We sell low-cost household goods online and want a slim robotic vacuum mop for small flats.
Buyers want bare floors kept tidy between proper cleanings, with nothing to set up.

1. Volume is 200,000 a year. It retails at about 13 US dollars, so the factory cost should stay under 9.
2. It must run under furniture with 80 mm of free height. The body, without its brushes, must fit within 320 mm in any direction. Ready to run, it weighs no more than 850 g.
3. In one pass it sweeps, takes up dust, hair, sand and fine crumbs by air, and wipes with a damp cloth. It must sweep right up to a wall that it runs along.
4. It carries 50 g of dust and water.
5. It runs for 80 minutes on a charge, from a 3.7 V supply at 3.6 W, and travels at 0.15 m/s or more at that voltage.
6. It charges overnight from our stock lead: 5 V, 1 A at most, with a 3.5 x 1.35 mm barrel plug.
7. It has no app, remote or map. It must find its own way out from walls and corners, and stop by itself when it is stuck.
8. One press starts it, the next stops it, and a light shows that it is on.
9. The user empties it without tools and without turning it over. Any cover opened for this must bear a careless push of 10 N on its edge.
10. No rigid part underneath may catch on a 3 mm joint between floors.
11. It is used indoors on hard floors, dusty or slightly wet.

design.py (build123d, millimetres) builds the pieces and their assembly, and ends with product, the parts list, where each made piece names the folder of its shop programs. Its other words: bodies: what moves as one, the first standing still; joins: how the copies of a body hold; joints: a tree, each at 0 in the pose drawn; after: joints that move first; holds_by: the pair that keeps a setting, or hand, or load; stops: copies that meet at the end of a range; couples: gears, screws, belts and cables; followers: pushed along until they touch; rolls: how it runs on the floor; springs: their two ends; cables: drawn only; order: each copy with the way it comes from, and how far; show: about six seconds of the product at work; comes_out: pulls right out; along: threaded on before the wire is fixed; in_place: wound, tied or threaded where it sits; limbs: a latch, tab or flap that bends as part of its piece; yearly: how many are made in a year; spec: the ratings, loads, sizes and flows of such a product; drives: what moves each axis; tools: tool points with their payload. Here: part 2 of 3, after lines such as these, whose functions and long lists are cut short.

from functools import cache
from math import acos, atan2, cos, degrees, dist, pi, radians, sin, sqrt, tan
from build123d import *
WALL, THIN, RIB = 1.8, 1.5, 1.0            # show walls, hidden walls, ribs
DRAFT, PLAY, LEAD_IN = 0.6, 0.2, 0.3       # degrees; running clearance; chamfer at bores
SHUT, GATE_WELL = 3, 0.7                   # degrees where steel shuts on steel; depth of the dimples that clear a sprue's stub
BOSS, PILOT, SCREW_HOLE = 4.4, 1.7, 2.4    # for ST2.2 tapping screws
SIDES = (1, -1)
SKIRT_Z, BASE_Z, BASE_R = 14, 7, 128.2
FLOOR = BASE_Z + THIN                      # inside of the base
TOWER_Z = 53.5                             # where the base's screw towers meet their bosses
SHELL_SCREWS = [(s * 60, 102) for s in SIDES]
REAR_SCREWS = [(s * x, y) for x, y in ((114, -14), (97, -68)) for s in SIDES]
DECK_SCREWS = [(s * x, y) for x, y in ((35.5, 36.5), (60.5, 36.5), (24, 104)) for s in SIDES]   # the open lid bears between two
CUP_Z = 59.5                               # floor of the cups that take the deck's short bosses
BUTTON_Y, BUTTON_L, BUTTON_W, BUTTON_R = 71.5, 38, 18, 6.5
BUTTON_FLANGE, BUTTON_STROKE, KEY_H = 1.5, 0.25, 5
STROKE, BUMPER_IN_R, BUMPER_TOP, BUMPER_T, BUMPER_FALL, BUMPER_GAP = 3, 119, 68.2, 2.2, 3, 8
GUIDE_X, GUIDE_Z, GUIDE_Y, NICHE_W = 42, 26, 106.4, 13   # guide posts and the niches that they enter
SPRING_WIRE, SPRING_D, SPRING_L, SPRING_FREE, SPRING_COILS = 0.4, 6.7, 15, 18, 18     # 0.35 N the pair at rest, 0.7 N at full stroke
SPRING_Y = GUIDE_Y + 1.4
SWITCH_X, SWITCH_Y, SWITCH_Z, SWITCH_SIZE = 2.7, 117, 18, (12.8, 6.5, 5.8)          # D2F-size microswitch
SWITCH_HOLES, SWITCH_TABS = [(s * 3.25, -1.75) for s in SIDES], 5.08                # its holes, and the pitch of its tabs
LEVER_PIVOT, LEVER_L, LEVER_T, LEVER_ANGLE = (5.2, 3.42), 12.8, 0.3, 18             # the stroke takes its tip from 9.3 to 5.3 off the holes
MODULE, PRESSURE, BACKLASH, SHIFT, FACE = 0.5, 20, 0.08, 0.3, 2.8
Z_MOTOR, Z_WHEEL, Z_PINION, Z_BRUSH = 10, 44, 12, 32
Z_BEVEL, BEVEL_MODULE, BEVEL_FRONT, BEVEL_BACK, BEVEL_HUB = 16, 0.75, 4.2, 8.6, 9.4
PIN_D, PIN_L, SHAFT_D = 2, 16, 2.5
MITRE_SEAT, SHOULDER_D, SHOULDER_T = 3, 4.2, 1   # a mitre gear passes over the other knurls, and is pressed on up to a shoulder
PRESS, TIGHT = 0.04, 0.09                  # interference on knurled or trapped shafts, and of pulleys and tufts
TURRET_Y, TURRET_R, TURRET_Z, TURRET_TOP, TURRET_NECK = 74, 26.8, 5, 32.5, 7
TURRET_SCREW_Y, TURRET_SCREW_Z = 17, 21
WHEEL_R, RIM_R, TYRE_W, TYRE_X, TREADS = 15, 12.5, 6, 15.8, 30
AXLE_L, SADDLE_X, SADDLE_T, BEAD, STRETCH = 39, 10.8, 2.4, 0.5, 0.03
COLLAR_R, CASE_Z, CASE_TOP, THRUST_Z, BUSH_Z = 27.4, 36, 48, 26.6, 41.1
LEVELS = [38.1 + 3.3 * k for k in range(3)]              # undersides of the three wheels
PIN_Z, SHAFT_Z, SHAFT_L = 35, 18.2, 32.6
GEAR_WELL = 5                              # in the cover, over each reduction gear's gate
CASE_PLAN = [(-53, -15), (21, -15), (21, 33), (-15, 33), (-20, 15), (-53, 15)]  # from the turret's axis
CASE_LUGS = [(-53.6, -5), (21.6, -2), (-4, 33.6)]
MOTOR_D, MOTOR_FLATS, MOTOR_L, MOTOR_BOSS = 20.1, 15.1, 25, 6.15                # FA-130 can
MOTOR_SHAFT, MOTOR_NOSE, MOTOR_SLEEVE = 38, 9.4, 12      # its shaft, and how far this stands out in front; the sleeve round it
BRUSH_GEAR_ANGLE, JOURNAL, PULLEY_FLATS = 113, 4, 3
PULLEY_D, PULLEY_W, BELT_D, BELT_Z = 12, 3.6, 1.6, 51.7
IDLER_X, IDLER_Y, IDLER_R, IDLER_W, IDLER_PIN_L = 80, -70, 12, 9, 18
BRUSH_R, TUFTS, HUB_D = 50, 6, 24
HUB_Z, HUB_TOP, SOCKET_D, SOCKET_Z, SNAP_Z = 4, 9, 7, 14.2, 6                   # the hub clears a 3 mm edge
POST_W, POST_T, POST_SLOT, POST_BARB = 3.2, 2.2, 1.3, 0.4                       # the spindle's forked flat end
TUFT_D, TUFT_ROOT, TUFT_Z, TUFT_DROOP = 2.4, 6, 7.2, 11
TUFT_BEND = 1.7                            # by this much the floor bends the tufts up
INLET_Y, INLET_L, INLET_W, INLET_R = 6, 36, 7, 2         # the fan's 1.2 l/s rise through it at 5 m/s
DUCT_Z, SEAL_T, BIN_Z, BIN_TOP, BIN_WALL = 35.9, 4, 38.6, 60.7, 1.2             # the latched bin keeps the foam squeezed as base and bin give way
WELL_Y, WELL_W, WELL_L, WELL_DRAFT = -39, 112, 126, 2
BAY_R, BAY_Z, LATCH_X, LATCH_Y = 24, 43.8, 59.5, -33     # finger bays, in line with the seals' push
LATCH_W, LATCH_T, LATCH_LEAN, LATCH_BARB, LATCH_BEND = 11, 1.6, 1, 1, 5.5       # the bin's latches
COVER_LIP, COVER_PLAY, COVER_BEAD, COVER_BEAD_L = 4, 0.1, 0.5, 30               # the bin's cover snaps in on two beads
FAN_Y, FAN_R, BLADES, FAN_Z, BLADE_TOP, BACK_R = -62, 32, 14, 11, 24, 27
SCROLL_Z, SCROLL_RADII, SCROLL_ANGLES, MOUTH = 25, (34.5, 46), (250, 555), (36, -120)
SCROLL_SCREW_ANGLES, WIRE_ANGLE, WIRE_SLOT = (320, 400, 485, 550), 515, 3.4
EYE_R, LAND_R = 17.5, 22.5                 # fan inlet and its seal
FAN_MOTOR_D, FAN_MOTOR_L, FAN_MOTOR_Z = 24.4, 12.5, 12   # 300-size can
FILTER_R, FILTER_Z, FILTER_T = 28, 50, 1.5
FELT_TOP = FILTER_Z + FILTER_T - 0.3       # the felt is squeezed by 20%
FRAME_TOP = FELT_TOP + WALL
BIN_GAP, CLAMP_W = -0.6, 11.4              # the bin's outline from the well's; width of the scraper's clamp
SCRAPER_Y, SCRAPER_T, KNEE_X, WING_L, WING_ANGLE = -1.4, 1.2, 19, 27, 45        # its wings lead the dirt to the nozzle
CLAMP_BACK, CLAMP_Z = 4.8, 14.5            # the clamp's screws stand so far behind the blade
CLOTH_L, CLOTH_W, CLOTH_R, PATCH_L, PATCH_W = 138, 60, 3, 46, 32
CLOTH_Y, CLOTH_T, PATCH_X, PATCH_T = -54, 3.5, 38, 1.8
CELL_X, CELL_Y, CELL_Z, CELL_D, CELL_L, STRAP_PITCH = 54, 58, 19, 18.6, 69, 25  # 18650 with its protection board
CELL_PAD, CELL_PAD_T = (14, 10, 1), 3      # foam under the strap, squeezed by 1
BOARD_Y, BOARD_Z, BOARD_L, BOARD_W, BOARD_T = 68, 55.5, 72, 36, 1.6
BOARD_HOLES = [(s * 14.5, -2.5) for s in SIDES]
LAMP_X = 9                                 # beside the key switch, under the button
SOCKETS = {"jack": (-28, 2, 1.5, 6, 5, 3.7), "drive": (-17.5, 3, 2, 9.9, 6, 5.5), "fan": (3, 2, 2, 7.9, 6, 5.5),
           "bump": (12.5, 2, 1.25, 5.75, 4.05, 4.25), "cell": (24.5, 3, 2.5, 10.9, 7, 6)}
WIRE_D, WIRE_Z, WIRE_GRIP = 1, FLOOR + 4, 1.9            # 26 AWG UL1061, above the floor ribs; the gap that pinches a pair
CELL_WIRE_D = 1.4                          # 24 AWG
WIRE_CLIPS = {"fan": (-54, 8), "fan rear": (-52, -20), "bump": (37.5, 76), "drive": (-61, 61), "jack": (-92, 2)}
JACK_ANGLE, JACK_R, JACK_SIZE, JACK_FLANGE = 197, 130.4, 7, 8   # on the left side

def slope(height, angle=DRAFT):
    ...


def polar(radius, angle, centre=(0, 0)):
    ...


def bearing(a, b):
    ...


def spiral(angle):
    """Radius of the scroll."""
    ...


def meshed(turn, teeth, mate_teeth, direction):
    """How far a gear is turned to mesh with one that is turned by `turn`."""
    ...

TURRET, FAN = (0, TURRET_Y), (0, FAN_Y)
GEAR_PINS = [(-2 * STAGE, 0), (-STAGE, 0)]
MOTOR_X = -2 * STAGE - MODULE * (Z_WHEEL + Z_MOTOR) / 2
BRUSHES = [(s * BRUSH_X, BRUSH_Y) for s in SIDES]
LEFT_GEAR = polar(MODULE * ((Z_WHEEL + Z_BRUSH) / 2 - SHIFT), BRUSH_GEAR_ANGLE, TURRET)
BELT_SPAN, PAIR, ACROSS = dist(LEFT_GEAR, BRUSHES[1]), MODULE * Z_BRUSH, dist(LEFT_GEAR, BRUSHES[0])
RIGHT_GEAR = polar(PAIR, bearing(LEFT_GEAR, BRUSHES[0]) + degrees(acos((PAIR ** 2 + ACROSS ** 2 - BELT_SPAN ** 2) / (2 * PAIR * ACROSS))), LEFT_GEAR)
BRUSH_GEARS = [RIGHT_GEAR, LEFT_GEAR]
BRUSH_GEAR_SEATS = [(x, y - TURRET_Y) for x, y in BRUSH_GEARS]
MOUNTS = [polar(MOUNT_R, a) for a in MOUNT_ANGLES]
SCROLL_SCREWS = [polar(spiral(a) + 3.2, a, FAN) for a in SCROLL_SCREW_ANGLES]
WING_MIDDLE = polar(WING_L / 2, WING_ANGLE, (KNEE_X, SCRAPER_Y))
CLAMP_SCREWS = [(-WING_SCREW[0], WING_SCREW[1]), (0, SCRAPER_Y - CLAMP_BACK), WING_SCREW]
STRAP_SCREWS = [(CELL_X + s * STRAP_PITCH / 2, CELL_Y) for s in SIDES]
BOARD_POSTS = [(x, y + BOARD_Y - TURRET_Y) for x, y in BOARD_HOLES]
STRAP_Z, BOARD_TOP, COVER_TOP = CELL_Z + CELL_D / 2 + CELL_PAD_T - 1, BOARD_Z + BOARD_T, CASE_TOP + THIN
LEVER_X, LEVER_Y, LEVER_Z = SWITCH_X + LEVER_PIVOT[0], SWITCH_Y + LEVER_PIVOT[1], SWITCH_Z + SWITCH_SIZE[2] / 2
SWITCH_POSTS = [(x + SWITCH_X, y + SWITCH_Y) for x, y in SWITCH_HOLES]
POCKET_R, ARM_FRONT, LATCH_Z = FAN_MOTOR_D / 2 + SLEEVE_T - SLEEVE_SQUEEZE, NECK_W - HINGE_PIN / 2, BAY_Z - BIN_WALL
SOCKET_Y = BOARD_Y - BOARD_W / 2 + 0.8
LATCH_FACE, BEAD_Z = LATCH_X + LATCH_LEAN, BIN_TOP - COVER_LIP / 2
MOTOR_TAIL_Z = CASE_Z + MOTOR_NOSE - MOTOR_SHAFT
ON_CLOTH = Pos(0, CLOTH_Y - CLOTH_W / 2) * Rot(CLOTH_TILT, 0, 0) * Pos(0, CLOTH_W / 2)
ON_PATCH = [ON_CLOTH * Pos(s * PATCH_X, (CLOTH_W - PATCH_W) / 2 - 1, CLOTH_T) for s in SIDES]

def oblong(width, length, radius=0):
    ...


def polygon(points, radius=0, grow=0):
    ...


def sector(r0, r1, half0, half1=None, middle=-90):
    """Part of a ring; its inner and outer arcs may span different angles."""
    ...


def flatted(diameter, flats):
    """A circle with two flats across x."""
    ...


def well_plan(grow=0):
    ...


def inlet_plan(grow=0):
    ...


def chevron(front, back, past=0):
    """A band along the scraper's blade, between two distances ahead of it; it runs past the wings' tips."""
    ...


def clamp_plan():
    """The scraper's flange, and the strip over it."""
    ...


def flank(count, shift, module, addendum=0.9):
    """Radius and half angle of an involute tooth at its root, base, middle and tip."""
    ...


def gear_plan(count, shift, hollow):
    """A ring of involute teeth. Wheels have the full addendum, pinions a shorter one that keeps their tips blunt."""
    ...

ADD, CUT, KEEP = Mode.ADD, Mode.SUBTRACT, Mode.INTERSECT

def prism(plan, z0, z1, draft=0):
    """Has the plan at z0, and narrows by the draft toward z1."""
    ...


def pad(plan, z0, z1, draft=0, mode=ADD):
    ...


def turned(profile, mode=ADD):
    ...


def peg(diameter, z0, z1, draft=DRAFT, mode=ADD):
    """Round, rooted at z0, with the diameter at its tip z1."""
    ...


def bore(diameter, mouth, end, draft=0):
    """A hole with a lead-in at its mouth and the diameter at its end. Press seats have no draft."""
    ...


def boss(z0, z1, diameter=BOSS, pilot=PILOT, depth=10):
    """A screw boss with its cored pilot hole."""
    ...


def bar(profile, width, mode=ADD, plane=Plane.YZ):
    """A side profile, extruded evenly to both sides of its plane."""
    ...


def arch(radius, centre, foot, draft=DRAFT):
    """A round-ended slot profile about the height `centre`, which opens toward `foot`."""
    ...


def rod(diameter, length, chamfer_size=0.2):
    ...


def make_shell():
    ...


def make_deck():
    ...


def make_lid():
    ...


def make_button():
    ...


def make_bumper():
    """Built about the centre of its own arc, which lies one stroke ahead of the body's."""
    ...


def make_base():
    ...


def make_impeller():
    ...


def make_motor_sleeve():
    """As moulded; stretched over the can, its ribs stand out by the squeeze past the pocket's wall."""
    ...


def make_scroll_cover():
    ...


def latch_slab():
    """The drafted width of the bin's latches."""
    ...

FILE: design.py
def cover_beads(root, grow, mode):
    """At the front and the rear of the bin's mouth, rising from `root` off the well's outline."""
    y, crest, half = WELL_L / 2 + root, WELL_L / 2 + BIN_GAP - BIN_WALL - COVER_PLAY + COVER_BEAD + grow, COVER_BEAD + 0.4 + grow
    with PolarLocations(0, 2):
        bar(polygon([(y - 0.2, BEAD_Z + half), (crest, BEAD_Z + 0.2), (crest, BEAD_Z - 0.2), (y - 0.2, BEAD_Z - half - 0.6)]), COVER_BEAD_L + (mode == CUT), mode)


def bead_windows():
    """Notches in the cover's edge, through which the mould reaches its beads."""
    window = prism(oblong(COVER_BEAD_L + 1, 4), BIN_TOP + BIN_WALL, BEAD_Z, SHUT)
    return [window.moved(Pos(0, s * (WELL_L / 2 + BIN_GAP - BIN_WALL - COVER_PLAY + 1.8))) for s in SIDES]


@cache
def make_bin():
    floor, outlet, mouth = BIN_Z + THIN, (0, FAN_Y - WELL_Y), BIN_TOP - COVER_LIP - 0.3
    with BuildPart() as tray:
        pad(well_plan(BIN_GAP), BIN_TOP, BIN_Z, WELL_DRAFT)
        # Gusseted ears, and latches that hold the bin on its seals: they click in over a 20 degree lead-in, and one hand's pinch frees them
        wall, tip = WELL_W / 2 + BIN_GAP, LATCH_FACE + PLAY + LATCH_BARB
        latch = polygon([(LATCH_X - LATCH_T, BIN_TOP), (LATCH_X, BIN_TOP), (LATCH_FACE, LATCH_Z), (tip, LATCH_Z), (tip, LATCH_Z - 0.5),
                         (LATCH_FACE - 0.1, BIN_Z), (LATCH_FACE - LATCH_T + 0.4, BIN_Z)])
        gusset = polygon([(wall - 1, BIN_TOP), (LATCH_X - 1, BIN_TOP), (LATCH_X - 1, BIN_TOP - THIN), (wall - 1, BAY_Z + 2)])
        with Locations((0, LATCH_Y - WELL_Y)), PolarLocations(0, 2):
            with Locations((LATCH_X - 3, 0)):
                pad(oblong(6, LATCH_W + 5), BIN_TOP - THIN, BIN_TOP)
            with GridLocations(0, LATCH_W + 3.6, 1, 2):
                bar(gusset, RIB, plane=Plane.XZ)
            add((Plane.XZ * prism(latch, -LATCH_W, LATCH_W)).intersect(latch_slab()).solid())
        pad(well_plan(BIN_GAP - BIN_WALL - 0.15), mouth, floor, WELL_DRAFT, CUT)
        pad(well_plan(BIN_GAP - BIN_WALL), BIN_TOP, mouth, DRAFT, CUT)
        cover_beads(BIN_GAP - BIN_WALL - COVER_PLAY, 0.03, CUT)
        # Standpipe, over whose edge the dirt falls
        with Locations((0, INLET_Y - WELL_Y)):
            pad(inlet_plan(BIN_WALL), floor, FILTER_Z + 2, 1)
            pad(inlet_plan(), BIN_Z, FILTER_Z + 2, 1, CUT)
        # Filter collar with ribs that back the felt
        with Locations(outlet):
            turned([(FILTER_R - 2, floor), (FILTER_R + 0.1, floor), (FILTER_R, FILTER_Z - 3), (FILTER_R, FILTER_Z - 0.5), (FILTER_R - 0.5, FILTER_Z), (FILTER_R - 1.85, FILTER_Z)])
            with PolarLocations((EYE_R + FILTER_R) / 2, 6):
                pad(oblong(FILTER_R - EYE_R - 1.5, 1.2), floor, FILTER_Z, DRAFT)
            peg(2 * EYE_R, BIN_Z, floor, 0, CUT)
    return tray.part


@cache
def make_bin_cover():
    lip = BIN_GAP - BIN_WALL - COVER_PLAY
    with BuildPart() as cover:
        pad(well_plan(lip), BIN_TOP, BIN_TOP - COVER_LIP, DRAFT)
        chamfer(cover.edges().group_by(Axis.Z)[0], LEAD_IN)
        pad(well_plan(lip - RIB), BIN_TOP - COVER_LIP, BIN_TOP, DRAFT, CUT)
        pad(well_plan(BIN_GAP), BIN_TOP, BIN_TOP + BIN_WALL)
        add(bead_windows(), mode=CUT)
        cover_beads(lip, 0, ADD)
        # Tab by which a thumb peels it off, and a rib that keeps the filter frame on its collar
        with Locations((WELL_W / 2, LATCH_Y - WELL_Y - LATCH_W - 3)):
            pad(oblong(10, 10, 2), BIN_TOP, BIN_TOP + BIN_WALL)
        with Locations((0, FAN_Y - WELL_Y)):
            pad(oblong(8, RIB), BIN_TOP, FRAME_TOP + 0.3, DRAFT)
    return cover.part


@cache
def make_filter_frame():
    """Soft: its skirt is stretched 0.6 over the collar, and seals there."""
    with BuildPart() as frame:
        peg(2 * FILTER_R + 4, FILTER_Z - 3.5, FRAME_TOP, 1)
        bore(2 * FILTER_R - 0.6, FILTER_Z - 3.5, FELT_TOP)
        with PolarLocations(0, 6):
            pad(sector(6, FILTER_R - 3, 22, 28, 30), FELT_TOP, FRAME_TOP, mode=CUT)
    return frame.part


def make_filter():
    with BuildPart() as felt:
        peg(2 * FILTER_R - 1.2, 0, FILTER_T, 0)
    return felt.part


def make_fan_seal():
    with BuildPart() as seal:
        turned([(EYE_R, 0), (EYE_R + SEAL_T, 0), (EYE_R + SEAL_T, SEAL_T), (EYE_R, SEAL_T)])
    return seal.part


def make_inlet_seal():
    with BuildPart() as seal:
        pad(inlet_plan(SEAL_T), 0, SEAL_T)
        pad(inlet_plan(), 0, SEAL_T, mode=CUT)
    return seal.part


@cache
def make_scraper():
    with BuildPart() as scraper:
        pad(clamp_plan(), FLOOR, FLOOR + SCRAPER_T)
        # Three flaps, each of which folds over an edge by itself
        with Locations((0, SCRAPER_Y)):
            pad(oblong(2 * KNEE_X - 1.4, SCRAPER_T), FLOOR, 0.2, 1.5)
        with Locations([Pos(s * WING_MIDDLE[0], WING_MIDDLE[1]) * Rot(0, 0, s * WING_ANGLE) for s in SIDES]):
            pad(oblong(WING_L - 1.4, SCRAPER_T), FLOOR, 0.2, 1.5)
        with Locations(CLAMP_SCREWS):
            peg(BOSS + 0.4, FLOOR, FLOOR + SCRAPER_T, 0, CUT)
    return scraper.part


@cache
def make_inlet_strip():
    foot = FLOOR + SCRAPER_T - 0.25   # squeezes the scraper's flange by 21%
    with BuildPart() as strip:
        pad(clamp_plan(), CLAMP_Z, CLAMP_Z + THIN)
        for ahead in (0, -2 * CLAMP_BACK):
            pad(chevron(ahead + 0.65, ahead - 0.65, 1), CLAMP_Z, foot, DRAFT)
        with Locations(CLAMP_SCREWS):
            peg(SCREW_HOLE, CLAMP_Z, CLAMP_Z + THIN, 0, CUT)
    return strip.part


def make_cloth():
    with BuildPart() as cloth:
        pad(oblong(CLOTH_L, CLOTH_W, CLOTH_R), 0, CLOTH_T)
    return cloth.part


def make_hook_patch():
    with BuildPart() as tape:
        pad(oblong(PATCH_L, PATCH_W, 1), 0, PATCH_T)
    return tape.part


# ---- Gear case and turret, built about the turret's axis
def case_plan(grow=0):
    return polygon(CASE_PLAN, 6, grow)


@cache
def make_gear_case():
    floor = CASE_Z + THIN
    with BuildPart() as case:
        pad(case_plan(), CASE_Z, CASE_TOP, DRAFT)
        with Locations(CASE_LUGS):
            boss(CASE_Z, CASE_TOP)
        pad(case_plan(-THIN), CASE_TOP, floor, DRAFT, CUT)
        # Roof of the turret collar, with a pilot and three ears
        peg(2 * (COLLAR_R + THIN), CASE_Z, floor, 0)
        pad(sector(COLLAR_R - 1.3, COLLAR_R - 0.1, 165, middle=0), CASE_Z, CASE_Z - 2, 5)
        with Locations(MOUNTS):
            peg(BOSS + 2, CASE_Z, floor, 0)
            peg(SCREW_HOLE, CASE_Z, floor, 0, CUT)
        # Swivel bush, which reaches down into the turret; the drive shaft passes through its roof.
        # The case's own bores are greased, and none sees over 175 rpm
        peg(TURRET_NECK + 3.4, floor, BUSH_Z)
        peg(TURRET_NECK + 3.4, CASE_Z, THRUST_Z)
        bore(TURRET_NECK + PLAY, THRUST_Z, BUSH_Z - 1.2, DRAFT)
        bore(SHAFT_D + PLAY, BUSH_Z - 1.2, BUSH_Z)
        for place, level in zip(GEAR_PINS, LEVELS):
            with Locations(place):
                peg(BOSS - 0.2, floor, level - 0.4)
                peg(BOSS + 0.4, CASE_Z, PIN_Z - 1)
                bore(PIN_D - PRESS / 2, level - 0.4, PIN_Z)
        with Locations(BRUSH_GEAR_SEATS):
            peg(JOURNAL + 1.6, floor, LEVELS[2] - 0.4)
            bore(JOURNAL - 1 + PLAY, LEVELS[2] - 0.4, floor, DRAFT)
        # Sleeve for an FA-130 motor: its boss pilots it, and crush ribs on its flats and its round sides hold it
        with Locations((MOTOR_X, 0)):
            mouth = CASE_Z - MOTOR_SLEEVE
            pad(flatted(MOTOR_D + 3.4, MOTOR_FLATS + 3.4), CASE_Z, mouth, DRAFT)
            pad(flatted(MOTOR_D + 0.7, MOTOR_FLATS + 0.7), mouth, CASE_Z, DRAFT, CUT)
            rib = Plane.XZ * prism(polygon([(0.6, CASE_Z), (-PRESS, CASE_Z), (-PRESS, mouth + 4), (0.6, mouth)]), -RIB, RIB)
            rib = rib.intersect(prism(oblong(4, RIB), CASE_Z, mouth, 1)).solid()
            with Locations([Rot(0, 0, a) * Pos(MOTOR_FLATS / 2, y) for a in (0, 180) for y in (-4, 4)] + [Rot(0, 0, a) * Pos(MOTOR_D / 2, 0) for a in (90, 270)]):
                add(rib)
            bore(MOTOR_BOSS + 0.07, CASE_Z, floor)
    return case.part


@cache
def make_case_cover():
    with BuildPart() as cover:
        pad(case_plan(-THIN - 0.1), CASE_TOP, CASE_TOP - 1.2, 5)
        pad(case_plan(-THIN - 1.1), CASE_TOP, CASE_TOP - 1.2, mode=CUT)
        pad(case_plan(), CASE_TOP, COVER_TOP)
        with Locations(CASE_LUGS):
            peg(BOSS + 1.6, CASE_TOP, COVER_TOP, 0)
            peg(SCREW_HOLE, CASE_TOP, COVER_TOP, 0, CUT)
        # Seats for the pins, over wells that clear the gears' gate stubs; the wells' rims keep the gears down
        for place, under in zip(GEAR_PINS, (LEVELS[1] + FACE + 0.5, CASE_TOP)):
            with Locations(place):
                peg(BOSS, COVER_TOP, PIN_Z + PIN_L + 1.2)
                if under < CASE_TOP:
                    peg(GEAR_WELL + 2 * RIB, CASE_TOP, under)
                peg(GEAR_WELL, under, CASE_TOP + GATE_WELL, mode=CUT)
                bore(PIN_D + 0.02, CASE_TOP + GATE_WELL, PIN_Z + PIN_L + 0.2, DRAFT)
        bore(6 + PLAY, CASE_TOP, COVER_TOP)
        with Locations(BRUSH_GEAR_SEATS):
            bore(JOURNAL + PLAY, CASE_TOP, COVER_TOP)
        # Posts for the board, and two pegs that back its switch
        with Locations(BOARD_POSTS):
            boss(COVER_TOP, BOARD_Z)
        with Locations((-7, 6), (7, 6)):
            peg(2.4, COVER_TOP, BOARD_Z, 1)
    return cover.part


@cache
def make_motor_pinion():
    with BuildPart() as pinion:
        pad(gear_plan(Z_MOTOR, SHIFT, (PIN_D - PRESS) / 2), 0, 5)
        bore(PIN_D - PRESS, 0, 5)
    return pinion.part


def rim_radius(count):
    return MODULE * (count / 2 - 1.6) - 1.3


def wheel_web(count, hub):
    """The hub and middle web of a gear wheel, out to its rim."""
    rim = rim_radius(count) + 0.2
    turned([(0, 0), (hub, 0), (hub + 0.2, 0.7), (rim, 0.7), (rim, FACE - 0.7), (hub + 0.2, FACE - 0.7), (hub, FACE), (0, FACE)])


@cache
def make_reduction_gear():
    top = 2 * FACE + 0.8
    with BuildPart() as gear:
        wheel_web(Z_WHEEL, 3.9)
        peg(BOSS - 0.2, 0, -0.3, 0)
        peg(BOSS - 0.2, FACE, top, 0)
        bore(PIN_D + 0.15, -0.3, top)
        pad(gear_plan(Z_PINION, SHIFT, 1.6), FACE, top)
        pad(gear_plan(Z_WHEEL, -SHIFT, rim_radius(Z_WHEEL)), 0, FACE)
    return gear.part


@cache
def make_output_gear():
    """The shaft is pressed in to the floor of its blind bore."""
    foot, stop = BUSH_Z + 0.1 - LEVELS[2], SHAFT_Z + SHAFT_L - LEVELS[2]
    head = stop + 1.2
    with BuildPart() as gear:
        wheel_web(Z_WHEEL, 3.8)
        turned([(0, foot), (2.2, foot), (2.25, 0), (3.8, FACE), (3.8, FACE + 0.3), (3, FACE + 0.3), (3, head - LEAD_IN), (3 - LEAD_IN, head), (0, head)])
        bore(SHAFT_D - 2 * PRESS, foot, stop)
        pad(gear_plan(Z_WHEEL, -SHIFT, rim_radius(Z_WHEEL)), 0, FACE)
    return gear.part


@cache
def make_brush_gear():
    seat, head = BELT_Z - PULLEY_W / 2 - LEVELS[2], BELT_Z + PULLEY_W / 2 - LEVELS[2]
    with BuildPart() as gear:
        wheel_web(Z_BRUSH, 2.7)
        turned([(0, -3.3), (1.2, -3.3), (1.5, -3), (1.5, -0.3), (2.5, -0.3), (2.5, FACE + 0.3), (JOURNAL / 2, FACE + 0.3), (JOURNAL / 2, seat), (0, seat)])
        pad(flatted(JOURNAL, PULLEY_FLATS), seat, head - 0.4)
        pad(flatted(JOURNAL, PULLEY_FLATS), head - 0.4, head, 30)
        peg(1.2, head, 0.5, mode=CUT)
        pad(gear_plan(Z_BRUSH, 0, rim_radius(Z_BRUSH)), 0, FACE)
    return gear.part


def sheave(hub_width):
    """A pulley for round belt, about its middle plane."""
    rim = PULLEY_D / 2 + 0.7
    turned([(0, -hub_width / 2), (rim, -PULLEY_W / 2 + 0.1), (rim, PULLEY_W / 2 - 0.1), (0, hub_width / 2)])
    add(Solid.revolve(Plane.XZ * Pos(PULLEY_D / 2, 0) * Rot(0, 0, -90) * arch(BELT_D / 2, 0, 2, 5), 360, Axis.Z), mode=CUT)


@cache
def make_belt_pulley():
    with BuildPart() as pulley:
        sheave(PULLEY_W)
        pad(flatted(JOURNAL - TIGHT, PULLEY_FLATS - TIGHT), -PULLEY_W, PULLEY_W, mode=CUT)
    return pulley.part


@cache
def make_mitre_gear():
    """Built about the apex of its pitch cone."""
    pitch = BEVEL_MODULE * Z_BEVEL / 2
    cone, spur = pitch * sqrt(2), Z_BEVEL * sqrt(2)
    rows = flank(spur, 0, BEVEL_MODULE)
    rows[0] = (rows[0][0], rows[0][1] + 0.6)
    back_cone = Plane(origin=(0, 0, 2 * pitch), x_dir=(1, 0, -1), z_dir=(1, 0, 1))
    left, right = ([polar(r, s * (180 / spur - half)) for r, half in rows] for s in SIDES)
    with BuildSketch(back_cone) as gap:
        with BuildLine():
            Polyline(left[1], left[0], right[0], right[1])
            ThreePointArc(*right[1:])
            Polyline(right[3], (cone + 1.4, right[3][1] - 0.3), (cone + 1.4, left[3][1] + 0.3), left[3])
            ThreePointArc(*left[:0:-1])
        make_face()
    cutter = Solid.make_loft([gap.sketch.face().outer_wire().transform_geometry(Matrix([[f, 0, 0, 0], [0, f, 0, 0], [0, 0, f, 0]])) for f in (0.5, 1.3)], ruled=True)
    rise = 0.9 * BEVEL_MODULE / sqrt(2)
    tip_r, tip_z = pitch + rise, pitch - rise
    with BuildPart() as gear:
        turned([(0, BEVEL_FRONT), (BEVEL_FRONT * tip_r / tip_z, BEVEL_FRONT), (tip_r, tip_z), (tip_r + 0.05, BEVEL_BACK), (4.7, BEVEL_BACK), (4.4, 7),
                (3.2, 7), (3, BEVEL_HUB), (0, BEVEL_HUB)])
        with PolarLocations(0, Z_BEVEL):
            add(cutter, mode=CUT)
        bore(MITRE_SEAT - 2 * PRESS, BEVEL_FRONT, BEVEL_HUB)
    return gear.part


@cache
def make_turret():
    roof = TURRET_TOP - THIN
    with BuildPart() as turret:
        peg(2 * (TURRET_R - slope(TURRET_TOP - TURRET_Z, 1)), TURRET_Z, TURRET_TOP, 1)
        fillet(turret.edges().filter_by(GeomType.CIRCLE).sort_by(Axis.Z)[-1], 1.5)
        peg(2 * (TURRET_R - THIN - slope(roof - TURRET_Z, 1)), TURRET_Z, roof, 1, CUT)
        # Sunk grease cup with the thrust ring, the neck that rises from it, and the bush of the drive shaft
        neck, top, cup, under = TURRET_NECK / 2, BUSH_Z - 1.5, THRUST_Z - 0.3, WHEEL_R + BEVEL_HUB + PLAY
        peg(TURRET_NECK + 7.6, roof, cup - 1.3, 1)
        peg(TURRET_NECK + 4.8, TURRET_TOP, cup, 1, CUT)
        root = neck + slope(BUSH_Z - 1.2 - THRUST_Z)
        turned([(0, cup), (neck + 1.4, cup), (neck + 1.4, THRUST_Z), (root, THRUST_Z), (neck + slope(0.7), top - 0.4), (neck - 0.4, top), (0, top)])
        peg(SHAFT_D + 3.2, cup, under)
        peg(SHAFT_D + 1.2, top, roof + 0.5, mode=CUT)
        bore(SHAFT_D + PLAY, under, roof + 0.5, DRAFT)
        # Axle saddles and screw bosses
        with GridLocations(2 * SADDLE_X, 0, 2, 1):
            pad(oblong(SADDLE_T, 9), roof, WHEEL_R, DRAFT)
        bar(arch((SHAFT_D + PLAY) / 2, WHEEL_R, TURRET_Z), 2 * SADDLE_X + 4, CUT)
        with GridLocations(0, 2 * TURRET_SCREW_Y, 1, 2):
            boss(roof, TURRET_SCREW_Z)
    return turret.part


@cache
def make_turret_cover():
    under = TURRET_Z - THIN
    with BuildPart() as cover:
        peg(2 * TURRET_R, under, TURRET_Z, 0)
        chamfer(cover.edges().filter_by(GeomType.CIRCLE).sort_by(Axis.Z)[0], 0.7)
        turned([(TURRET_R - 2.8, TURRET_Z), (TURRET_R - THIN - 0.1, TURRET_Z), (TURRET_R - THIN - 0.3, TURRET_Z + 1.5), (TURRET_R - 2.8, TURRET_Z + 1.5)])
        with GridLocations(2 * TYRE_X, 0, 2, 1):
            pad(oblong(TYRE_W + 1.6, 25, 1), under, TURRET_Z, mode=CUT)
        with GridLocations(2 * SADDLE_X, 0, 2, 1):
            pad(oblong(SADDLE_T - 0.4, 9), TURRET_Z, WHEEL_R, DRAFT)
        bar(arch((SHAFT_D + PLAY) / 2, WHEEL_R, WHEEL_R + 2), 2 * SADDLE_X + 4, CUT)
        with GridLocations(0, 2 * TURRET_SCREW_Y, 1, 2):
            peg(BOSS + 3, TURRET_Z, TURRET_SCREW_Z)
            peg(BOSS + 0.4, under, TURRET_SCREW_Z - THIN, mode=CUT)
            peg(SCREW_HOLE, TURRET_SCREW_Z - THIN, TURRET_SCREW_Z, 0, CUT)
    return cover.part


def mitre_seat(z):
    """Profile of a shaft's shoulder, and of the seat on which a mitre gear's front face comes to lie at z."""
    end = z + BEVEL_HUB - BEVEL_FRONT - 0.6
    return [(SHOULDER_D / 2, z - SHOULDER_T), (SHOULDER_D / 2, z), (MITRE_SEAT / 2, z), (MITRE_SEAT / 2, end), (SHAFT_D / 2, end + 0.5)]


def shaft_tip(z, inward):
    return [(0, z), (SHAFT_D / 2 - LEAD_IN, z), (SHAFT_D / 2, z + inward * LEAD_IN)][::inward]


def drive_shaft_profile():
    return [(0, 0), *mitre_seat(SHOULDER_T), *shaft_tip(SHAFT_L, -1)]


def axle_profile():
    gear = AXLE_L / 2 + BEVEL_FRONT
    return [*shaft_tip(0, 1), (SHAFT_D / 2, gear - SHOULDER_T), *mitre_seat(gear), *shaft_tip(AXLE_L, -1)]


def make_drive_shaft():
    with BuildPart() as shaft:
        turned(drive_shaft_profile())
    return shaft.part


def make_axle():
    with BuildPart() as axle:
        turned(axle_profile())
    return axle.part


def bead(radius, mode):
    """The ring that keeps a tyre on its rim."""
    turned([(radius - 1, -1), (radius, -1), (radius + BEAD, 0), (radius, 1), (radius - 1, 1)], mode)


def spoked(radius, half, hub, hub_half, crown):
    """Rim, middle web and hub of a wheel, drafted both ways from its middle plane."""
    side = [(0, hub_half), (hub - 0.1, hub_half), (hub, 0.7), (radius - 1.8, 0.7), (radius - 1.6, half), (radius - crown, half)]
    turned(side + [(radius, 0)] * bool(crown) + [(r, -z) for r, z in side[::-1]])


@cache
def make_wheel():
    """The axle is pressed in to the floor of its blind bore."""
    hub_half, stop = TYRE_X - SADDLE_X - SADDLE_T / 2 - 0.1, AXLE_L / 2 - TYRE_X
    with BuildPart() as wheel:
        spoked(RIM_R, TYRE_W / 2, 2.9, hub_half, 0)
        chamfer(wheel.edges().filter_by(GeomType.CIRCLE).group_by(SortBy.RADIUS)[-1], LEAD_IN)
        peg(SHAFT_D + 2.6, hub_half, stop + 1.2, 10)
        bore(SHAFT_D - 2 * PRESS, -hub_half, stop)
        bead(RIM_R, ADD)
    return wheel.part


@cache
def make_tyre():
    with BuildPart() as tyre:
        with BuildSketch():
            Circle(WHEEL_R)
            Circle((1 - STRETCH) * RIM_R, mode=CUT)
            with PolarLocations(WHEEL_R, TREADS):
                Rectangle(1.2, 1.1, mode=CUT)
        extrude(amount=TYRE_W / 2, both=True)
        bead((1 - STRETCH) * RIM_R, CUT)
    return tyre.part


@cache
def make_idler():
    with BuildPart() as idler:
        spoked(IDLER_R, IDLER_W / 2 - 0.3, 2.5, IDLER_W / 2 + 0.3, 0.4)
        bore(PIN_D + 0.1, -IDLER_W / 2 - 0.3, IDLER_W / 2 + 0.3, DRAFT)
    return idler.part

# ---- Side brushes ----
@cache
def make_brush_spindle():
    """Pulley and spindle in one, ending in a forked flat that clicks into the hub."""
    half, barb, slot, end = POST_W / 2, POST_W / 2 + POST_BARB, POST_SLOT / 2, HUB_Z + 0.1
    with BuildPart() as spindle:
        fork = [(half, SOCKET_Z), (half, SNAP_Z - 0.05), (barb, SNAP_Z - 0.35), (barb, SNAP_Z - 0.55), (half - 0.2, end), (slot, end), (slot, SOCKET_Z - 2.7)]
        bar(polygon(fork + [(-x, z) for x, z in fork[::-1]]), POST_T, plane=Plane.XZ)
        peg(JOURNAL + 0.1, 0, SOCKET_Z, 0, KEEP)
        peg(JOURNAL, SOCKET_Z, BELT_Z, 0)
        with Locations((0, 0, BELT_Z)):
            sheave(PULLEY_W)
    return spindle.part


def tuft_place(k):
    """The floor of a tuft's hole, with z along the tuft."""
    return Rot(0, 0, 360 * k / TUFTS) * Pos(TUFT_ROOT, 0, TUFT_Z) * Rot(0, 90 + TUFT_DROOP, 0)


@cache
def hub_blank():
    with BuildPart() as hub:
        peg(HUB_D - 0.4, HUB_TOP, HUB_Z, 2)
        fillet(hub.edges().filter_by(GeomType.CIRCLE).sort_by(Axis.Z)[0], 0.8)
        # Pockets between the tufts, and the keyed socket
        with PolarLocations(0, TUFTS):
            pad(sector(6, HUB_D / 2 - 1.5, 9, 18, 180 / TUFTS), HUB_TOP, HUB_Z + 1.4, 1, CUT)
        peg(SOCKET_D - 0.1, HUB_TOP, SOCKET_Z)
        pad(oblong(POST_W + 0.25, POST_T + 0.3), SOCKET_Z, SNAP_Z, DRAFT, CUT)
        peg(JOURNAL + 2, HUB_Z, SNAP_Z, 0, CUT)
    return hub.part


@cache
def make_brush_hub():
    with BuildPart() as hub:
        add(hub_blank())
        with Locations([tuft_place(k) for k in range(TUFTS)]):
            turned([(0, -slope(TUFT_D / 2, 31)), (TUFT_D / 2, 0), (TUFT_D / 2, HUB_D), (0, HUB_D)], CUT)
    return hub.part


@cache
def make_tuft():
    bound, length = HUB_D / 2 - TUFT_ROOT + 2, BRUSH_R - TUFT_ROOT
    with BuildPart() as tuft:
        peg(TUFT_D + TIGHT, 0, bound, 0)
        for k in range(-3, 4):
            lift = -0.35 * (k % 2)
            with BuildSketch(Plane.XY.offset(bound)), Locations((lift, 0.27 * k)):
                Rectangle(1.2 - 0.07 * abs(k), 0.4)
            with BuildSketch(Plane.XY.offset(length - 0.4 * (k % 2))), Locations((3 * lift - TUFT_BEND, 1.4 * k)):
                Rectangle(0.8, 1)
            loft(ruled=True)
    return tuft.part


def make_belt():
    with BuildPart() as belt:
        with BuildLine() as run:
            r = PULLEY_D / 2
            Line((0, -r), (BELT_SPAN, -r))
            ThreePointArc((BELT_SPAN, -r), (BELT_SPAN + r, 0), (BELT_SPAN, r))
            Line((BELT_SPAN, r), (0, r))
            ThreePointArc((0, r), (-r, 0), (0, -r))
        with BuildSketch(Plane.YZ), Locations((-r, 0)):
            Circle(BELT_D / 2)
        sweep(path=run.wire())
    return belt.part


# ---- Electrics and hardware
@cache
def make_cell_strap():
    with BuildPart() as strap:
        pad(oblong(STRAP_PITCH + 7, 14, 4), 0, THIN)
        with GridLocations(0, 12, 1, 2):
            pad(oblong(STRAP_PITCH - 1, 1.2), 0, -1.6)
        with GridLocations(STRAP_PITCH, 0, 2, 1):
            peg(SCREW_HOLE, 0, THIN, 0, CUT)
    return strap.part


def make_cell_pad():
    with BuildPart() as foam:
        pad(oblong(*CELL_PAD), 0, CELL_PAD_T)
    return foam.part


def make_board():
    with BuildPart() as board:
        pad(oblong(BOARD_L, BOARD_W), 0, BOARD_T)
        with Locations(BOARD_HOLES):
            peg(SCREW_HOLE, 0, BOARD_T, 0, CUT)
    return board.part


def make_cell():
    """Sleeved together with its protection board and insulating end caps."""
    return rod(CELL_D, CELL_L, 0.5)


def make_drive_motor():
    with BuildPart() as motor:
        pad(flatted(MOTOR_D, MOTOR_FLATS), -MOTOR_L, 0)
        peg(10, -MOTOR_L, -MOTOR_L - 2, 0)
        peg(MOTOR_BOSS, 0, 1.7, 0)
        with Locations((-MOTOR_FLATS / 2 - 1, 0)), GridLocations(0, 8, 1, 2):
            pad(oblong(2.4, 2), 2 - MOTOR_L, 2.4 - MOTOR_L)
        peg(PIN_D + 0.06, 1.7, -MOTOR_L - 2, 0, CUT)
    return motor.part


def make_drive_rotor():
    return rod(PIN_D, MOTOR_SHAFT)


def make_fan_motor():
    with BuildPart() as motor:
        add(rod(FAN_MOTOR_D, FAN_MOTOR_L, LEAD_IN))
        peg(6, FAN_MOTOR_L, FAN_MOTOR_L + 1.5, 0)
        with Locations((7, 0)), GridLocations(0, 3, 1, 2):
            pad(oblong(0.4, 1.6), 0, -2.8)
        peg(PIN_D + 0.06, FAN_MOTOR_L + 1.5, 1, 0, CUT)
    return motor.part


def make_fan_rotor():
    return rod(PIN_D, FAN_MOTOR_L + 7.4)


def make_bump_switch():
    width, depth, height = SWITCH_SIZE
    with BuildPart() as switch:
        pad(oblong(width, depth), 0, height)
        with Locations(SWITCH_HOLES):
            peg(2.1, 0, height, 0, CUT)
        with Locations((0, -depth / 2 - 1.75)), GridLocations(SWITCH_TABS, 0, 3, 1):
            pad(oblong(0.4, 3.5), height / 2 - 0.9, height / 2 + 0.9)
        with Locations(LEVER_PIVOT):
            pad(oblong(2, 1.8), 0, height)
            pad(oblong(2.2, 1.8), 0.9, height - 0.9, mode=CUT)
            peg(1.05, 0, height, 0, CUT)
    return switch.part


def make_bump_lever():
    """About its pivot, lying toward -x."""
    half = SWITCH_SIZE[2] / 2
    with BuildPart() as lever:
        peg(1, -half, half, 0)
        with Locations((-LEVER_L / 2, 0)):
            pad(oblong(LEVER_L, LEVER_T), 1 - half, half - 1)
    return lever.part


def make_key_switch():
    with BuildPart() as switch:
        pad(oblong(6, 6), 0, 3.5)
        peg(3.6, 3.5, 1.5 - BUTTON_STROKE, 0, CUT)
    return switch.part


def make_key_plunger():
    return rod(3.5, KEY_H - 1.5)


def make_lamp():
    with BuildPart() as lamp:
        pad(oblong(3.5, 2.8), 0, 1.9)
    return lamp.part


def plug_plan(name, grow=0):
    """Section of a JST plug with its key."""
    _, ways, pitch, _, _, height = SOCKETS[name]
    half, top = pitch * ways / 2 + 0.4 + grow, height / 2 - 1.1 + grow
    return polygon([(-half, -top), (half, -top), (half, top), (0.6 + grow, top), (0.6 + grow, top + 0.6), (-0.6 - grow, top + 0.6), (-0.6 - grow, top), (-half, top)])


def socket(name):
    """Mouth toward -y, at the origin."""
    width, depth, height = SOCKETS[name][3:]
    with BuildPart() as part:
        with Locations((0, depth / 2)):
            pad(oblong(width, depth), 0, height)
        add(Plane.XZ * Pos(0, height / 2) * prism(plug_plan(name, -0.01), 0, 1.2 - depth), mode=CUT)
    return part.part


def plug(name):
    _, ways, pitch, _, depth, height = SOCKETS[name]
    with BuildPart() as part:
        add(Plane.XZ * Pos(0, height / 2) * prism(plug_plan(name), 1.2, 1.2 - depth))
        add(Plane.XZ * Pos(0, height / 2) * prism(oblong(pitch * ways + 1.8, height - 0.8), 1.2, 2.2))
    return part.part


def make_jack_socket():
    return socket("jack")


def make_jack_plug():
    return plug("jack")


def make_drive_socket():
    return socket("drive")


def make_drive_plug():
    return plug("drive")


def make_fan_socket():
    return socket("fan")


def make_fan_plug():
    return plug("fan")


def make_bump_socket():
    return socket("bump")


def make_bump_plug():
    return plug("bump")


def make_cell_socket():
    return socket("cell")


def make_cell_plug():
    return plug("cell")


def make_jack():
    """For a 3.5 x 1.35 barrel plug; mouth toward +x, at the origin."""
    with BuildPart() as jack:
        with Locations((-5.75, 0)):
            pad(oblong(11.5, JACK_SIZE), 0, JACK_SIZE)
        with Locations((-JACK_FLANGE, 0)):
            pad(oblong(1.5, JACK_SIZE + 4), 0, JACK_SIZE)
        with Locations((-12.5, 0)), GridLocations(0, 4, 1, 2):
            pad(oblong(2.4, 0.4), JACK_SIZE / 2 - 0.8, JACK_SIZE / 2 + 0.8)
        with Locations(Pos(0, 0, JACK_SIZE / 2) * Rot(0, -90, 0)):
            peg(3.8, 0, 9, 0, CUT)
            peg(1.3, 9, 1.5, 0)
    return jack.part


def make_spring():
    with BuildPart() as spring:
        turned([(SPRING_D / 2 - SPRING_WIRE, 0), (SPRING_D / 2, 0), (SPRING_D / 2, SPRING_L), (SPRING_D / 2 - SPRING_WIRE, SPRING_L)])
    return spring.part


def tapping_screw(d, length, head, flange=0):
    with BuildPart() as screw:
        under = [(flange / 2, 0), (flange / 2, 0.5), (head / 2, 0.5)] if flange else [(head / 2, 0)]
        turned([(0, -length), (0.1 * d, -length), (d / 2, 0.8 * d - length), (d / 2, 0), *under, (head / 2, 0.48 * d), (head / 3, 0.83 * d), (0, 0.83 * d)])
        with PolarLocations(0, 2, 0, 180):
            pad(oblong(d, 0.2 * d), 0.35 * d, d, mode=CUT)
    return screw.part


def make_screw():
    return tapping_screw(2.2, 6.5, 4.2)


def make_switch_screw():
    return tapping_screw(2, 10, 3.5)


def make_flange_screw():
    return tapping_screw(2.2, 6.5, 4.2, 7)


def make_body_screw():
    return tapping_screw(2.9, 9.5, 5.5)


def make_gear_pin():
    return rod(PIN_D, PIN_L)


def make_idler_pin():
    return rod(PIN_D, IDLER_PIN_L)


# ---- Places ----
UPSIDE_DOWN, ALONG_X, ALONG_Y = Rot(180, 0, 0), Rot(0, 90, 0), Rot(-90, 0, 0)
ON_TURRET = Pos(*TURRET)
GEAR_TURNS = [meshed(0, Z_MOTOR, Z_WHEEL, 0)]
GEAR_TURNS += [meshed(GEAR_TURNS[0], Z_PINION, Z_WHEEL, 0)]
OUTPUT_TURN = meshed(GEAR_TURNS[1], Z_PINION, Z_WHEEL, 0)
LEFT_TURN = meshed(OUTPUT_TURN, Z_WHEEL, Z_BRUSH, BRUSH_GEAR_ANGLE)
BRUSH_GEAR_TURNS = [meshed(LEFT_TURN, Z_BRUSH, Z_BRUSH, bearing(LEFT_GEAR, RIGHT_GEAR)), LEFT_TURN]
ON_BRUSH = [Pos(*place) * Rot(0, 0, s * 15) for place, s in zip(BRUSHES, SIDES)]
ON_JACK = Rot(0, 0, JACK_ANGLE) * Pos(JACK_R, 0, SKIRT_Z)
ON_FAN_MOTOR = Pos(*FAN, FAN_MOTOR_Z) * Rot(0, 0, WIRE_ANGLE)
ON_SOCKET = {name: Pos(x, SOCKET_Y, BOARD_TOP) for name, (x, *_) in SOCKETS.items()}

if __name__ == "__main__":
    screw, tuft = make_screw(), make_tuft()
    assembly = Compound(children=[
        Pos(0, 0, 0) * make_base(),  # Base-1
        Pos(0, 0, 0) * make_shell(),  # Shell-1
        Pos(0, 0, 0) * make_deck(),  # Deck-1
        Pos(0, 0, 0) * make_lid(),  # Lid-1
        Pos(0, BUTTON_Y) * make_button(),  # Button-1
        Pos(0, STROKE) * make_bumper(),  # Bumper-1
        *[Pos(s * GUIDE_X, SPRING_Y, GUIDE_Z) * ALONG_Y * make_spring() for s in SIDES],  # Spring
        *[Pos(s * GUIDE_X, GUIDE_Y, GUIDE_Z) * Rot(90, 0, 0) * make_flange_screw() for s in SIDES],  # Flange screw
        Pos(SWITCH_X, SWITCH_Y, SWITCH_Z) * make_bump_switch(),  # Bump switch-1
        Pos(LEVER_X, LEVER_Y, LEVER_Z) * Rot(0, 0, -LEVER_ANGLE) * make_bump_lever(),  # Bump lever-1
        Pos(*SWITCH_POSTS[0], SWITCH_Z + SWITCH_SIZE[2]) * make_switch_screw(),  # Switch screw-1
        ON_TURRET * make_gear_case(),  # Gear case-1
        ON_TURRET * make_case_cover(),  # Case cover-1
        ON_TURRET * Pos(MOTOR_X, 0, CASE_Z) * make_drive_motor(),  # Drive motor-1
        ON_TURRET * Pos(MOTOR_X, 0, MOTOR_TAIL_Z) * make_drive_rotor(),  # Drive rotor-1
        ON_TURRET * Pos(MOTOR_X, 0, LEVELS[0]) * make_motor_pinion(),  # Motor pinion-1
        *[ON_TURRET * Pos(*place, PIN_Z) * make_gear_pin() for place in GEAR_PINS],  # Gear pin
        *[ON_TURRET * Pos(*place, z) * Rot(0, 0, turn) * make_reduction_gear() for place, z, turn in zip(GEAR_PINS, LEVELS, GEAR_TURNS)],  # Reduction gear
        ON_TURRET * Pos(0, 0, LEVELS[2]) * Rot(0, 0, OUTPUT_TURN) * make_output_gear(),  # Output gear-1
        *[Pos(*place, LEVELS[2]) * Rot(0, 0, turn) * make_brush_gear() for place, turn in zip(BRUSH_GEARS, BRUSH_GEAR_TURNS)],  # Brush gear
        *[Pos(*place, BELT_Z) * Rot(0, 0, turn) * make_belt_pulley() for place, turn in zip(BRUSH_GEARS, BRUSH_GEAR_TURNS)],  # Belt pulley
        *[Pos(*a, BELT_Z) * Rot(0, 0, bearing(a, b)) * make_belt() for a, b in zip(BRUSH_GEARS, BRUSHES)],  # Belt
        ON_TURRET * Pos(0, 0, SHAFT_Z) * make_drive_shaft(),  # Drive shaft-1
        ON_TURRET * Pos(0, 0, WHEEL_R) * make_mitre_gear(),  # Mitre gear-1
        ON_TURRET * Pos(0, 0, WHEEL_R) * ALONG_X * Rot(0, 0, 180 / Z_BEVEL) * make_mitre_gear(),  # Mitre gear-2
        ON_TURRET * make_turret(),  # Turret-1
        ON_TURRET * make_turret_cover(),  # Turret cover-1
        ON_TURRET * Pos(-AXLE_L / 2, 0, WHEEL_R) * ALONG_X * make_axle(),  # Axle-1
        *[ON_TURRET * Pos(s * TYRE_X, 0, WHEEL_R) * Rot(0, s * 90, 0) * make_wheel() for s in SIDES],  # Wheel
        *[ON_TURRET * Pos(s * TYRE_X, 0, WHEEL_R) * ALONG_X * Rot(0, 0, 180 / TREADS) * make_tyre() for s in SIDES],  # Tyre
        *[Pos(s * IDLER_X, IDLER_Y, IDLER_R) * Rot(0, s * 90, 0) * make_idler() for s in SIDES],  # Idler
        *[Pos(s * IDLER_X - IDLER_PIN_L / 2, IDLER_Y, IDLER_R) * ALONG_X * make_idler_pin() for s in SIDES],  # Idler pin
        *[place * make_brush_spindle() for place in ON_BRUSH],  # Brush spindle
        *[place * make_brush_hub() for place in ON_BRUSH],  # Brush hub
        *[place * tuft_place(k) * tuft for place in ON_BRUSH for k in range(TUFTS)],  # Tuft
        ON_FAN_MOTOR * make_fan_motor(),  # Fan motor-1
        ON_FAN_MOTOR * Pos(0, 0, 1.1) * make_fan_rotor(),  # Fan rotor-1
        ON_FAN_MOTOR * make_motor_sleeve(),  # Motor sleeve-1
        Pos(*FAN) * make_impeller(),  # Impeller-1
        Pos(0, 0, 0) * make_scroll_cover(),  # Scroll cover-1
        Pos(*FAN, DUCT_Z) * make_fan_seal(),  # Fan seal-1
        Pos(0, INLET_Y, DUCT_Z) * make_inlet_seal(),  # Inlet seal-1
        Pos(0, WELL_Y) * make_bin(),  # Bin-1
        Pos(0, WELL_Y) * make_bin_cover(),  # Bin cover-1
        Pos(*FAN) * make_filter_frame(),  # Filter frame-1
        Pos(*FAN, FELT_TOP - FILTER_T) * make_filter(),  # Filter-1
        Pos(0, 0, 0) * make_scraper(),  # Scraper-1
        Pos(0, 0, 0) * make_inlet_strip(),  # Inlet strip-1
        *[place * make_hook_patch() for place in ON_PATCH],  # Hook patch
        ON_CLOTH * make_cloth(),  # Cloth-1
        Pos(CELL_X, CELL_Y - CELL_L / 2, CELL_Z) * ALONG_Y * make_cell(),  # Cell-1
        Pos(CELL_X, CELL_Y, STRAP_Z) * make_cell_strap(),  # Cell strap-1
        Pos(CELL_X, CELL_Y, STRAP_Z - CELL_PAD_T) * make_cell_pad(),  # Cell pad-1
        Pos(0, BOARD_Y, BOARD_Z) * make_board(),  # Board-1
        Pos(0, BUTTON_Y, BOARD_TOP) * make_key_switch(),  # Key switch-1
        Pos(0, BUTTON_Y, BOARD_TOP + 1.5) * make_key_plunger(),  # Key plunger-1
        Pos(LAMP_X, BUTTON_Y, BOARD_TOP) * make_lamp(),  # Lamp-1
        ON_SOCKET["jack"] * make_jack_socket(),  # Jack socket-1
        ON_SOCKET["jack"] * make_jack_plug(),  # Jack plug-1
        ON_SOCKET["drive"] * make_drive_socket(),  # Drive socket-1
        ON_SOCKET["drive"] * make_drive_plug(),  # Drive plug-1
        ON_SOCKET["fan"] * make_fan_socket(),  # Fan socket-1
        ON_SOCKET["fan"] * make_fan_plug(),  # Fan plug-1
        ON_SOCKET["bump"] * make_bump_socket(),  # Bump socket-1
        ON_SOCKET["bump"] * make_bump_plug(),  # Bump plug-1
        ON_SOCKET["cell"] * make_cell_socket(),  # Cell socket-1
        ON_SOCKET["cell"] * make_cell_plug(),  # Cell plug-1
        ON_JACK * make_jack(),  # Jack-1
        *[ON_TURRET * Pos(0, s * TURRET_SCREW_Y, TURRET_SCREW_Z - THIN) * UPSIDE_DOWN * screw for s in SIDES],  # Screw
        *[ON_TURRET * Pos(*place, COVER_TOP) * screw for place in CASE_LUGS],  # Screw
        *[ON_TURRET * Pos(*place, CASE_Z + THIN) * screw for place in MOUNTS],  # Screw
        *[Pos(*place, CLAMP_Z + THIN) * screw for place in CLAMP_SCREWS],  # Screw
        *[Pos(*place, SCROLL_Z + THIN) * screw for place in SCROLL_SCREWS],  # Screw
        *[Pos(*place, STRAP_Z + THIN) * screw for place in STRAP_SCREWS],  # Screw
        *[ON_TURRET * Pos(*place, BOARD_TOP) * screw for place in BOARD_POSTS],  # Screw
        *[Pos(*place, CUP_Z - THIN) * UPSIDE_DOWN * screw for place in DECK_SCREWS],  # Screw
        *[Pos(*place, TOWER_Z - THIN) * UPSIDE_DOWN * make_body_screw() for place in SHELL_SCREWS + REAR_SCREWS],  # Body screw
    ])


# ---- Wiring
def wire(colour, name, way, *route):
    """One core, from its way (-1 to 1) in a plug on the board, down behind the gear case and on along (point, direction) pairs."""
    middle, ways, pitch, _, _, height = SOCKETS[name]
    x, y, z = middle + way * pitch * (ways - 1) / 2, SOCKET_Y - 2.2, BOARD_TOP + height / 2
    route = [((x, y, z), (0, -1, 0)), ((x, y - 10, z - 10), (0, 0, -1)), *route]
    return {"d": CELL_WIRE_D if name == "cell" else WIRE_D, "finish": colour + " plastic", "through": [["frame", list(point), list(heading)] for point, heading in route]}


def spot(place, point, heading):
    """A point and a direction of a placed piece, in the robot's frame."""
    at = (place * Pos(*point)).position
    return tuple(at), tuple((place * Pos(*point) * Pos(*heading)).position - at)


def harness():
    ahead, back, left = (0, 1, 0), (0, -1, 0), (-1, 0, 0)
    tab_x, tab_z = MOTOR_X - MOTOR_FLATS / 2 - 2.2, CASE_Z - MOTOR_L + 2.2
    for s, colours in zip(SIDES, (("red", "yellow", "red", "blue"), ("black", "green", "black", "white"))):
        side, fan_z = s * WIRE_D / 2, FLOOR + 0.7 - FAN_MOTOR_Z
        clip = {name: (x + side, y, WIRE_Z) for name, (x, y) in WIRE_CLIPS.items()}
        yield wire(colours[0], "drive", s, ((-38, 43 + s, 19 + s), (-1, 0.1, -0.4)), (clip["drive"], ahead), ((tab_x, TURRET_Y - 4 * s, tab_z), (1, 0, 0)))
        yield wire(colours[1], "fan", s, ((-22, 31 - s, WIRE_Z + 2), left), ((-46, 27 - s, WIRE_Z + 1), (-1, -0.7, 0)), (clip["fan"], back), (clip["fan rear"], back),
                   *[spot(ON_FAN_MOTOR, (radius, -side, fan_z), left) for radius in (spiral(WIRE_ANGLE) + 3, BACK_R + 10, POCKET_R)],
                   spot(ON_FAN_MOTOR, (7.2, -2 * side, fan_z + 0.3), left))
        yield wire(colours[2], "jack", s, ((-52, 33 - s, 26), left), (clip["jack"], back), spot(ON_JACK, (-13.7, 2 * s, JACK_SIZE / 2), (1, 0, 0)))
        yield wire(colours[3], "bump", s, ((28 + s, 42 - s, WIRE_Z + 4), (0.5, 1, -0.3)), ((35 + side, 60, WIRE_Z), ahead), (clip["bump"], ahead),
                   ((23, 101 + s, WIRE_Z + 4), (-1, 0.5, 0.2)), ((SWITCH_X + SWITCH_TABS * (s > 0), SWITCH_Y - SWITCH_SIZE[1] / 2 - 3.5, LEVER_Z), (-1, 1, 0)))
    for way, colour in enumerate(("red", "black", "white"), -1):
        lead = (CELL_X - way * 1.6, CELL_Y - CELL_L / 2, CELL_Z + 5)
        yield wire(colour, "cell", way, ((32 + way * 1.6, 27, 30), (0.5, -1, -0.4)), ((45, 13 + way * 1.6, CELL_Z + 6), (1, 0, 0)), (lead, ahead))


def copies(name, first, last=None):
    return [f"{name}-{k}" for k in range(first, (last or first) + 1)]


def put(names, way=(0, 0, 1), travel=70, **more):
    return {"put": [names] if isinstance(names, str) else names, "from": list(way), "travel": travel, **more}


def moulded(name, material, finish):
    return {name: {"folder": name.lower().replace(" ", "_"), "material": material, "finish": finish}}


def connector(name, series, socket_number, plug_number, amps, grams):
    return {f"{name} {part}": {"bought": f"JST {series} {part} {number}, {amps} A", "finish": finish, "material": "PA6", "grams": mass}
            for part, number, finish, mass in (("socket", socket_number, NATURAL, grams), ("plug", plug_number, WHITE, grams / 2))}


def hinge(name, at, axis, on="frame", **more):
    return {"name": name, "type": "hinge", "on": on, "moves": name, "at": list(at), "axis": list(axis), **more}


def self_tapping(d, pitch, length):
    return [{"male": True, "d": d, "pitch": -pitch, "from": [0, 0, 0], "to": [0, 0, -length]}]


UP, DOWN, RIGHT, LEFT, AHEAD, BACK = (0, 0, 1), (0, 0, -1), (1, 0, 0), (-1, 0, 0), (0, 1, 0), (0, -1, 0)
WHITE, GREY, BLACK, NATURAL, POM = "#f6f6f7 plastic", "#b4b5b9 plastic", "black plastic", "#ece8dc plastic", "acetal (POM)"
DRIVE_MOTOR = "DC motor FA-130, carbon brushes, 3.7 V 1.3 W, 7500 rpm at 0.6 mN m, knurled shaft, with suppression capacitor"
FAN_MOTOR = "DC motor 300, carbon brushes, 3.7 V 2.2 W, 10000 rpm at 1.2 mN m, knurled shaft, with suppression capacitor"
BUMP_SWITCH, KEY_SWITCH = "hinge-lever microswitch 12.8 x 6.5 x 5.8, 30 V 0.1 A, 0.25 N", "tactile switch 6 x 6 x 5, 12 V 50 mA, 3.5 N"
SOCKET_COPIES, PLUG_COPIES = ([f"{name.capitalize()} {part}-1" for name in SOCKETS] for part in ("socket", "plug"))
UNLATCHED = {"right latch": LATCH_BEND, "left latch": LATCH_BEND}
WHEEL_RATIO = Z_WHEEL ** 3 / Z_MOTOR / Z_PINION ** 2
MOTOR_SPEED = 7500 * 6   # degrees a second

product = {
    "name": "Sweeping, vacuuming and mopping robot",
    "yearly": 200000,
    "pieces": {
        **moulded("Base", "ABS", GREY), **moulded("Shell", "ABS", "#e9eaec plastic"), **moulded("Deck", "ABS", WHITE), **moulded("Lid", "ABS", WHITE),
        **moulded("Bumper", "ABS", WHITE), **moulded("Button", "PC", "#a5dfec plastic"),
        **moulded("Gear case", "ABS", BLACK), **moulded("Case cover", "ABS", BLACK), **moulded("Turret", POM, BLACK), **moulded("Turret cover", "ABS", BLACK),
        **moulded("Motor pinion", "PA6", NATURAL), **moulded("Reduction gear", POM, WHITE), **moulded("Output gear", "PA6", NATURAL),
        **moulded("Brush gear", POM, WHITE), **moulded("Mitre gear", POM, WHITE), **moulded("Belt pulley", POM, WHITE), **moulded("Brush spindle", POM, WHITE),
        **moulded("Wheel", "PP", GREY), **moulded("Tyre", "TPE", "black rubber"), **moulded("Idler", "PP", BLACK), **moulded("Brush hub", "PP", BLACK),
        **moulded("Impeller", "PP", "#dfe2e6 plastic"), **moulded("Scroll cover", "ABS", BLACK), **moulded("Motor sleeve", "TPE", "black rubber"),
        **moulded("Bin", "PP", "#dfe2e6 plastic"), **moulded("Bin cover", "PP", "#dfe2e6 plastic"), **moulded("Filter frame", "TPE", "grey rubber"),
        **moulded("Scraper", "TPE", "grey rubber"), **moulded("Inlet strip", "ABS", BLACK), **moulded("Cell strap", "ABS", BLACK),
        "Filter": {"folder": "filter", "material": "felt", "finish": "white felt"},
        # The seals are soft semi-closed-cell EPDM sponge, 2 kPa at 25% squeeze, and lift the bin with 1.5 N; the pad is firm EVA, and holds the cell with 8 N.
        "Fan seal": {"folder": "fan_seal", "material": "foam", "finish": "black foam"},
        "Inlet seal": {"folder": "inlet_seal", "material": "foam", "finish": "black foam"},
        "Cell pad": {"folder": "cell_pad", "material": "foam", "finish": "black foam"},
        "Cloth": {"folder": "cloth", "material": "fabric", "finish": "grey fabric"},
        "Drive shaft": {"folder": "drive_shaft", "material": "stainless steel 304", "finish": "stainless steel"},
        "Axle": {"folder": "axle", "material": "stainless steel 304", "finish": "stainless steel"},
        "Spring": {"folder": "spring", "material": "spring steel", "finish": "steel"},
        "Board": {"folder": "board", "material": "FR4", "finish": "green"},
        "Drive motor": {"bought": DRIVE_MOTOR, "finish": "zinc steel", "material": "steel", "grams": 16},
        "Drive rotor": {"bought": DRIVE_MOTOR, "finish": "steel", "material": "steel", "grams": 0.8},
        "Fan motor": {"bought": FAN_MOTOR, "finish": "zinc steel", "material": "steel", "grams": 21},
        "Fan rotor": {"bought": FAN_MOTOR, "finish": "steel", "material": "steel", "grams": 0.5},
        "Cell": {"bought": "Li-ion cell 18650, 3.7 V 1800 mAh, with protection board (3 A), 10k thermistor and three leads", "finish": "#8d6bb5 plastic", "material": "steel", "grams": 44},
        "Bump switch": {"bought": BUMP_SWITCH, "finish": BLACK, "material": "PA6", "grams": 0.6},
        "Bump lever": {"bought": BUMP_SWITCH, "finish": "stainless steel", "material": "steel", "grams": 0.1},
        "Key switch": {"bought": KEY_SWITCH, "finish": BLACK, "material": "PA6", "grams": 0.2},
        "Key plunger": {"bought": KEY_SWITCH, "finish": BLACK, "material": "PA6", "grams": 0.04},
        "Lamp": {"bought": "green LED 3.5 x 2.8 x 1.9, surface-mounted, 2.1 V 10 mA", "finish": WHITE, "material": "PA6", "grams": 0.03},
        **connector("Jack", "ZH", "S2B-ZR-SM4A-TF", "ZHR-2", 1, 0.14), **connector("Drive", "PH", "S3B-PH-SM4-TB", "PHR-3", 2, 0.4),
        **connector("Fan", "PH", "S2B-PH-SM4-TB", "PHR-2", 2, 0.3), **connector("Bump", "GH", "SM02B-GHS-TB", "GHR-02V-S", 1, 0.12),
        **connector("Cell", "XH", "S3B-XH-SM4-TB", "XHP-3", 3, 0.6),
        "Jack": {"bought": "DC socket 3.5 x 1.35, 5 V 1 A", "finish": BLACK, "material": "PA6", "grams": 1},
        "Belt": {"bought": "round rubber belt 1.6 x 185, 70 Shore A", "finish": "black rubber", "material": "rubber", "grams": 0.6},
        "Tuft": {"bought": "nylon bristle tuft 2.4 x 44, with anchor staple", "finish": BLACK, "material": "PA6", "grams": 0.2},
        "Hook patch": {"bought": "self-adhesive hook tape 46 x 32", "finish": "black fabric", "material": "fabric", "grams": 0.7},
        "Gear pin": {"bought": f"ISO2338 {PIN_D}x{PIN_L}"},
        "Idler pin": {"bought": f"ISO2338 {PIN_D}x{IDLER_PIN_L}"},
        "Screw": {"bought": "TAPPING 2.2x6.5"},
        "Switch screw": {"bought": "pan-head tapping screw 2 x 10", "finish": "zinc steel", "material": "steel", "grams": 0.3, "threads": self_tapping(2, 0.6, 10)},
        "Body screw": {"bought": "TAPPING 2.9x9.5"},
        "Flange screw": {"bought": "flange-head tapping screw 2.2 x 6.5", "finish": "zinc steel", "material": "steel", "grams": 0.4, "threads": self_tapping(2.2, 0.8, 6.5)},
    },
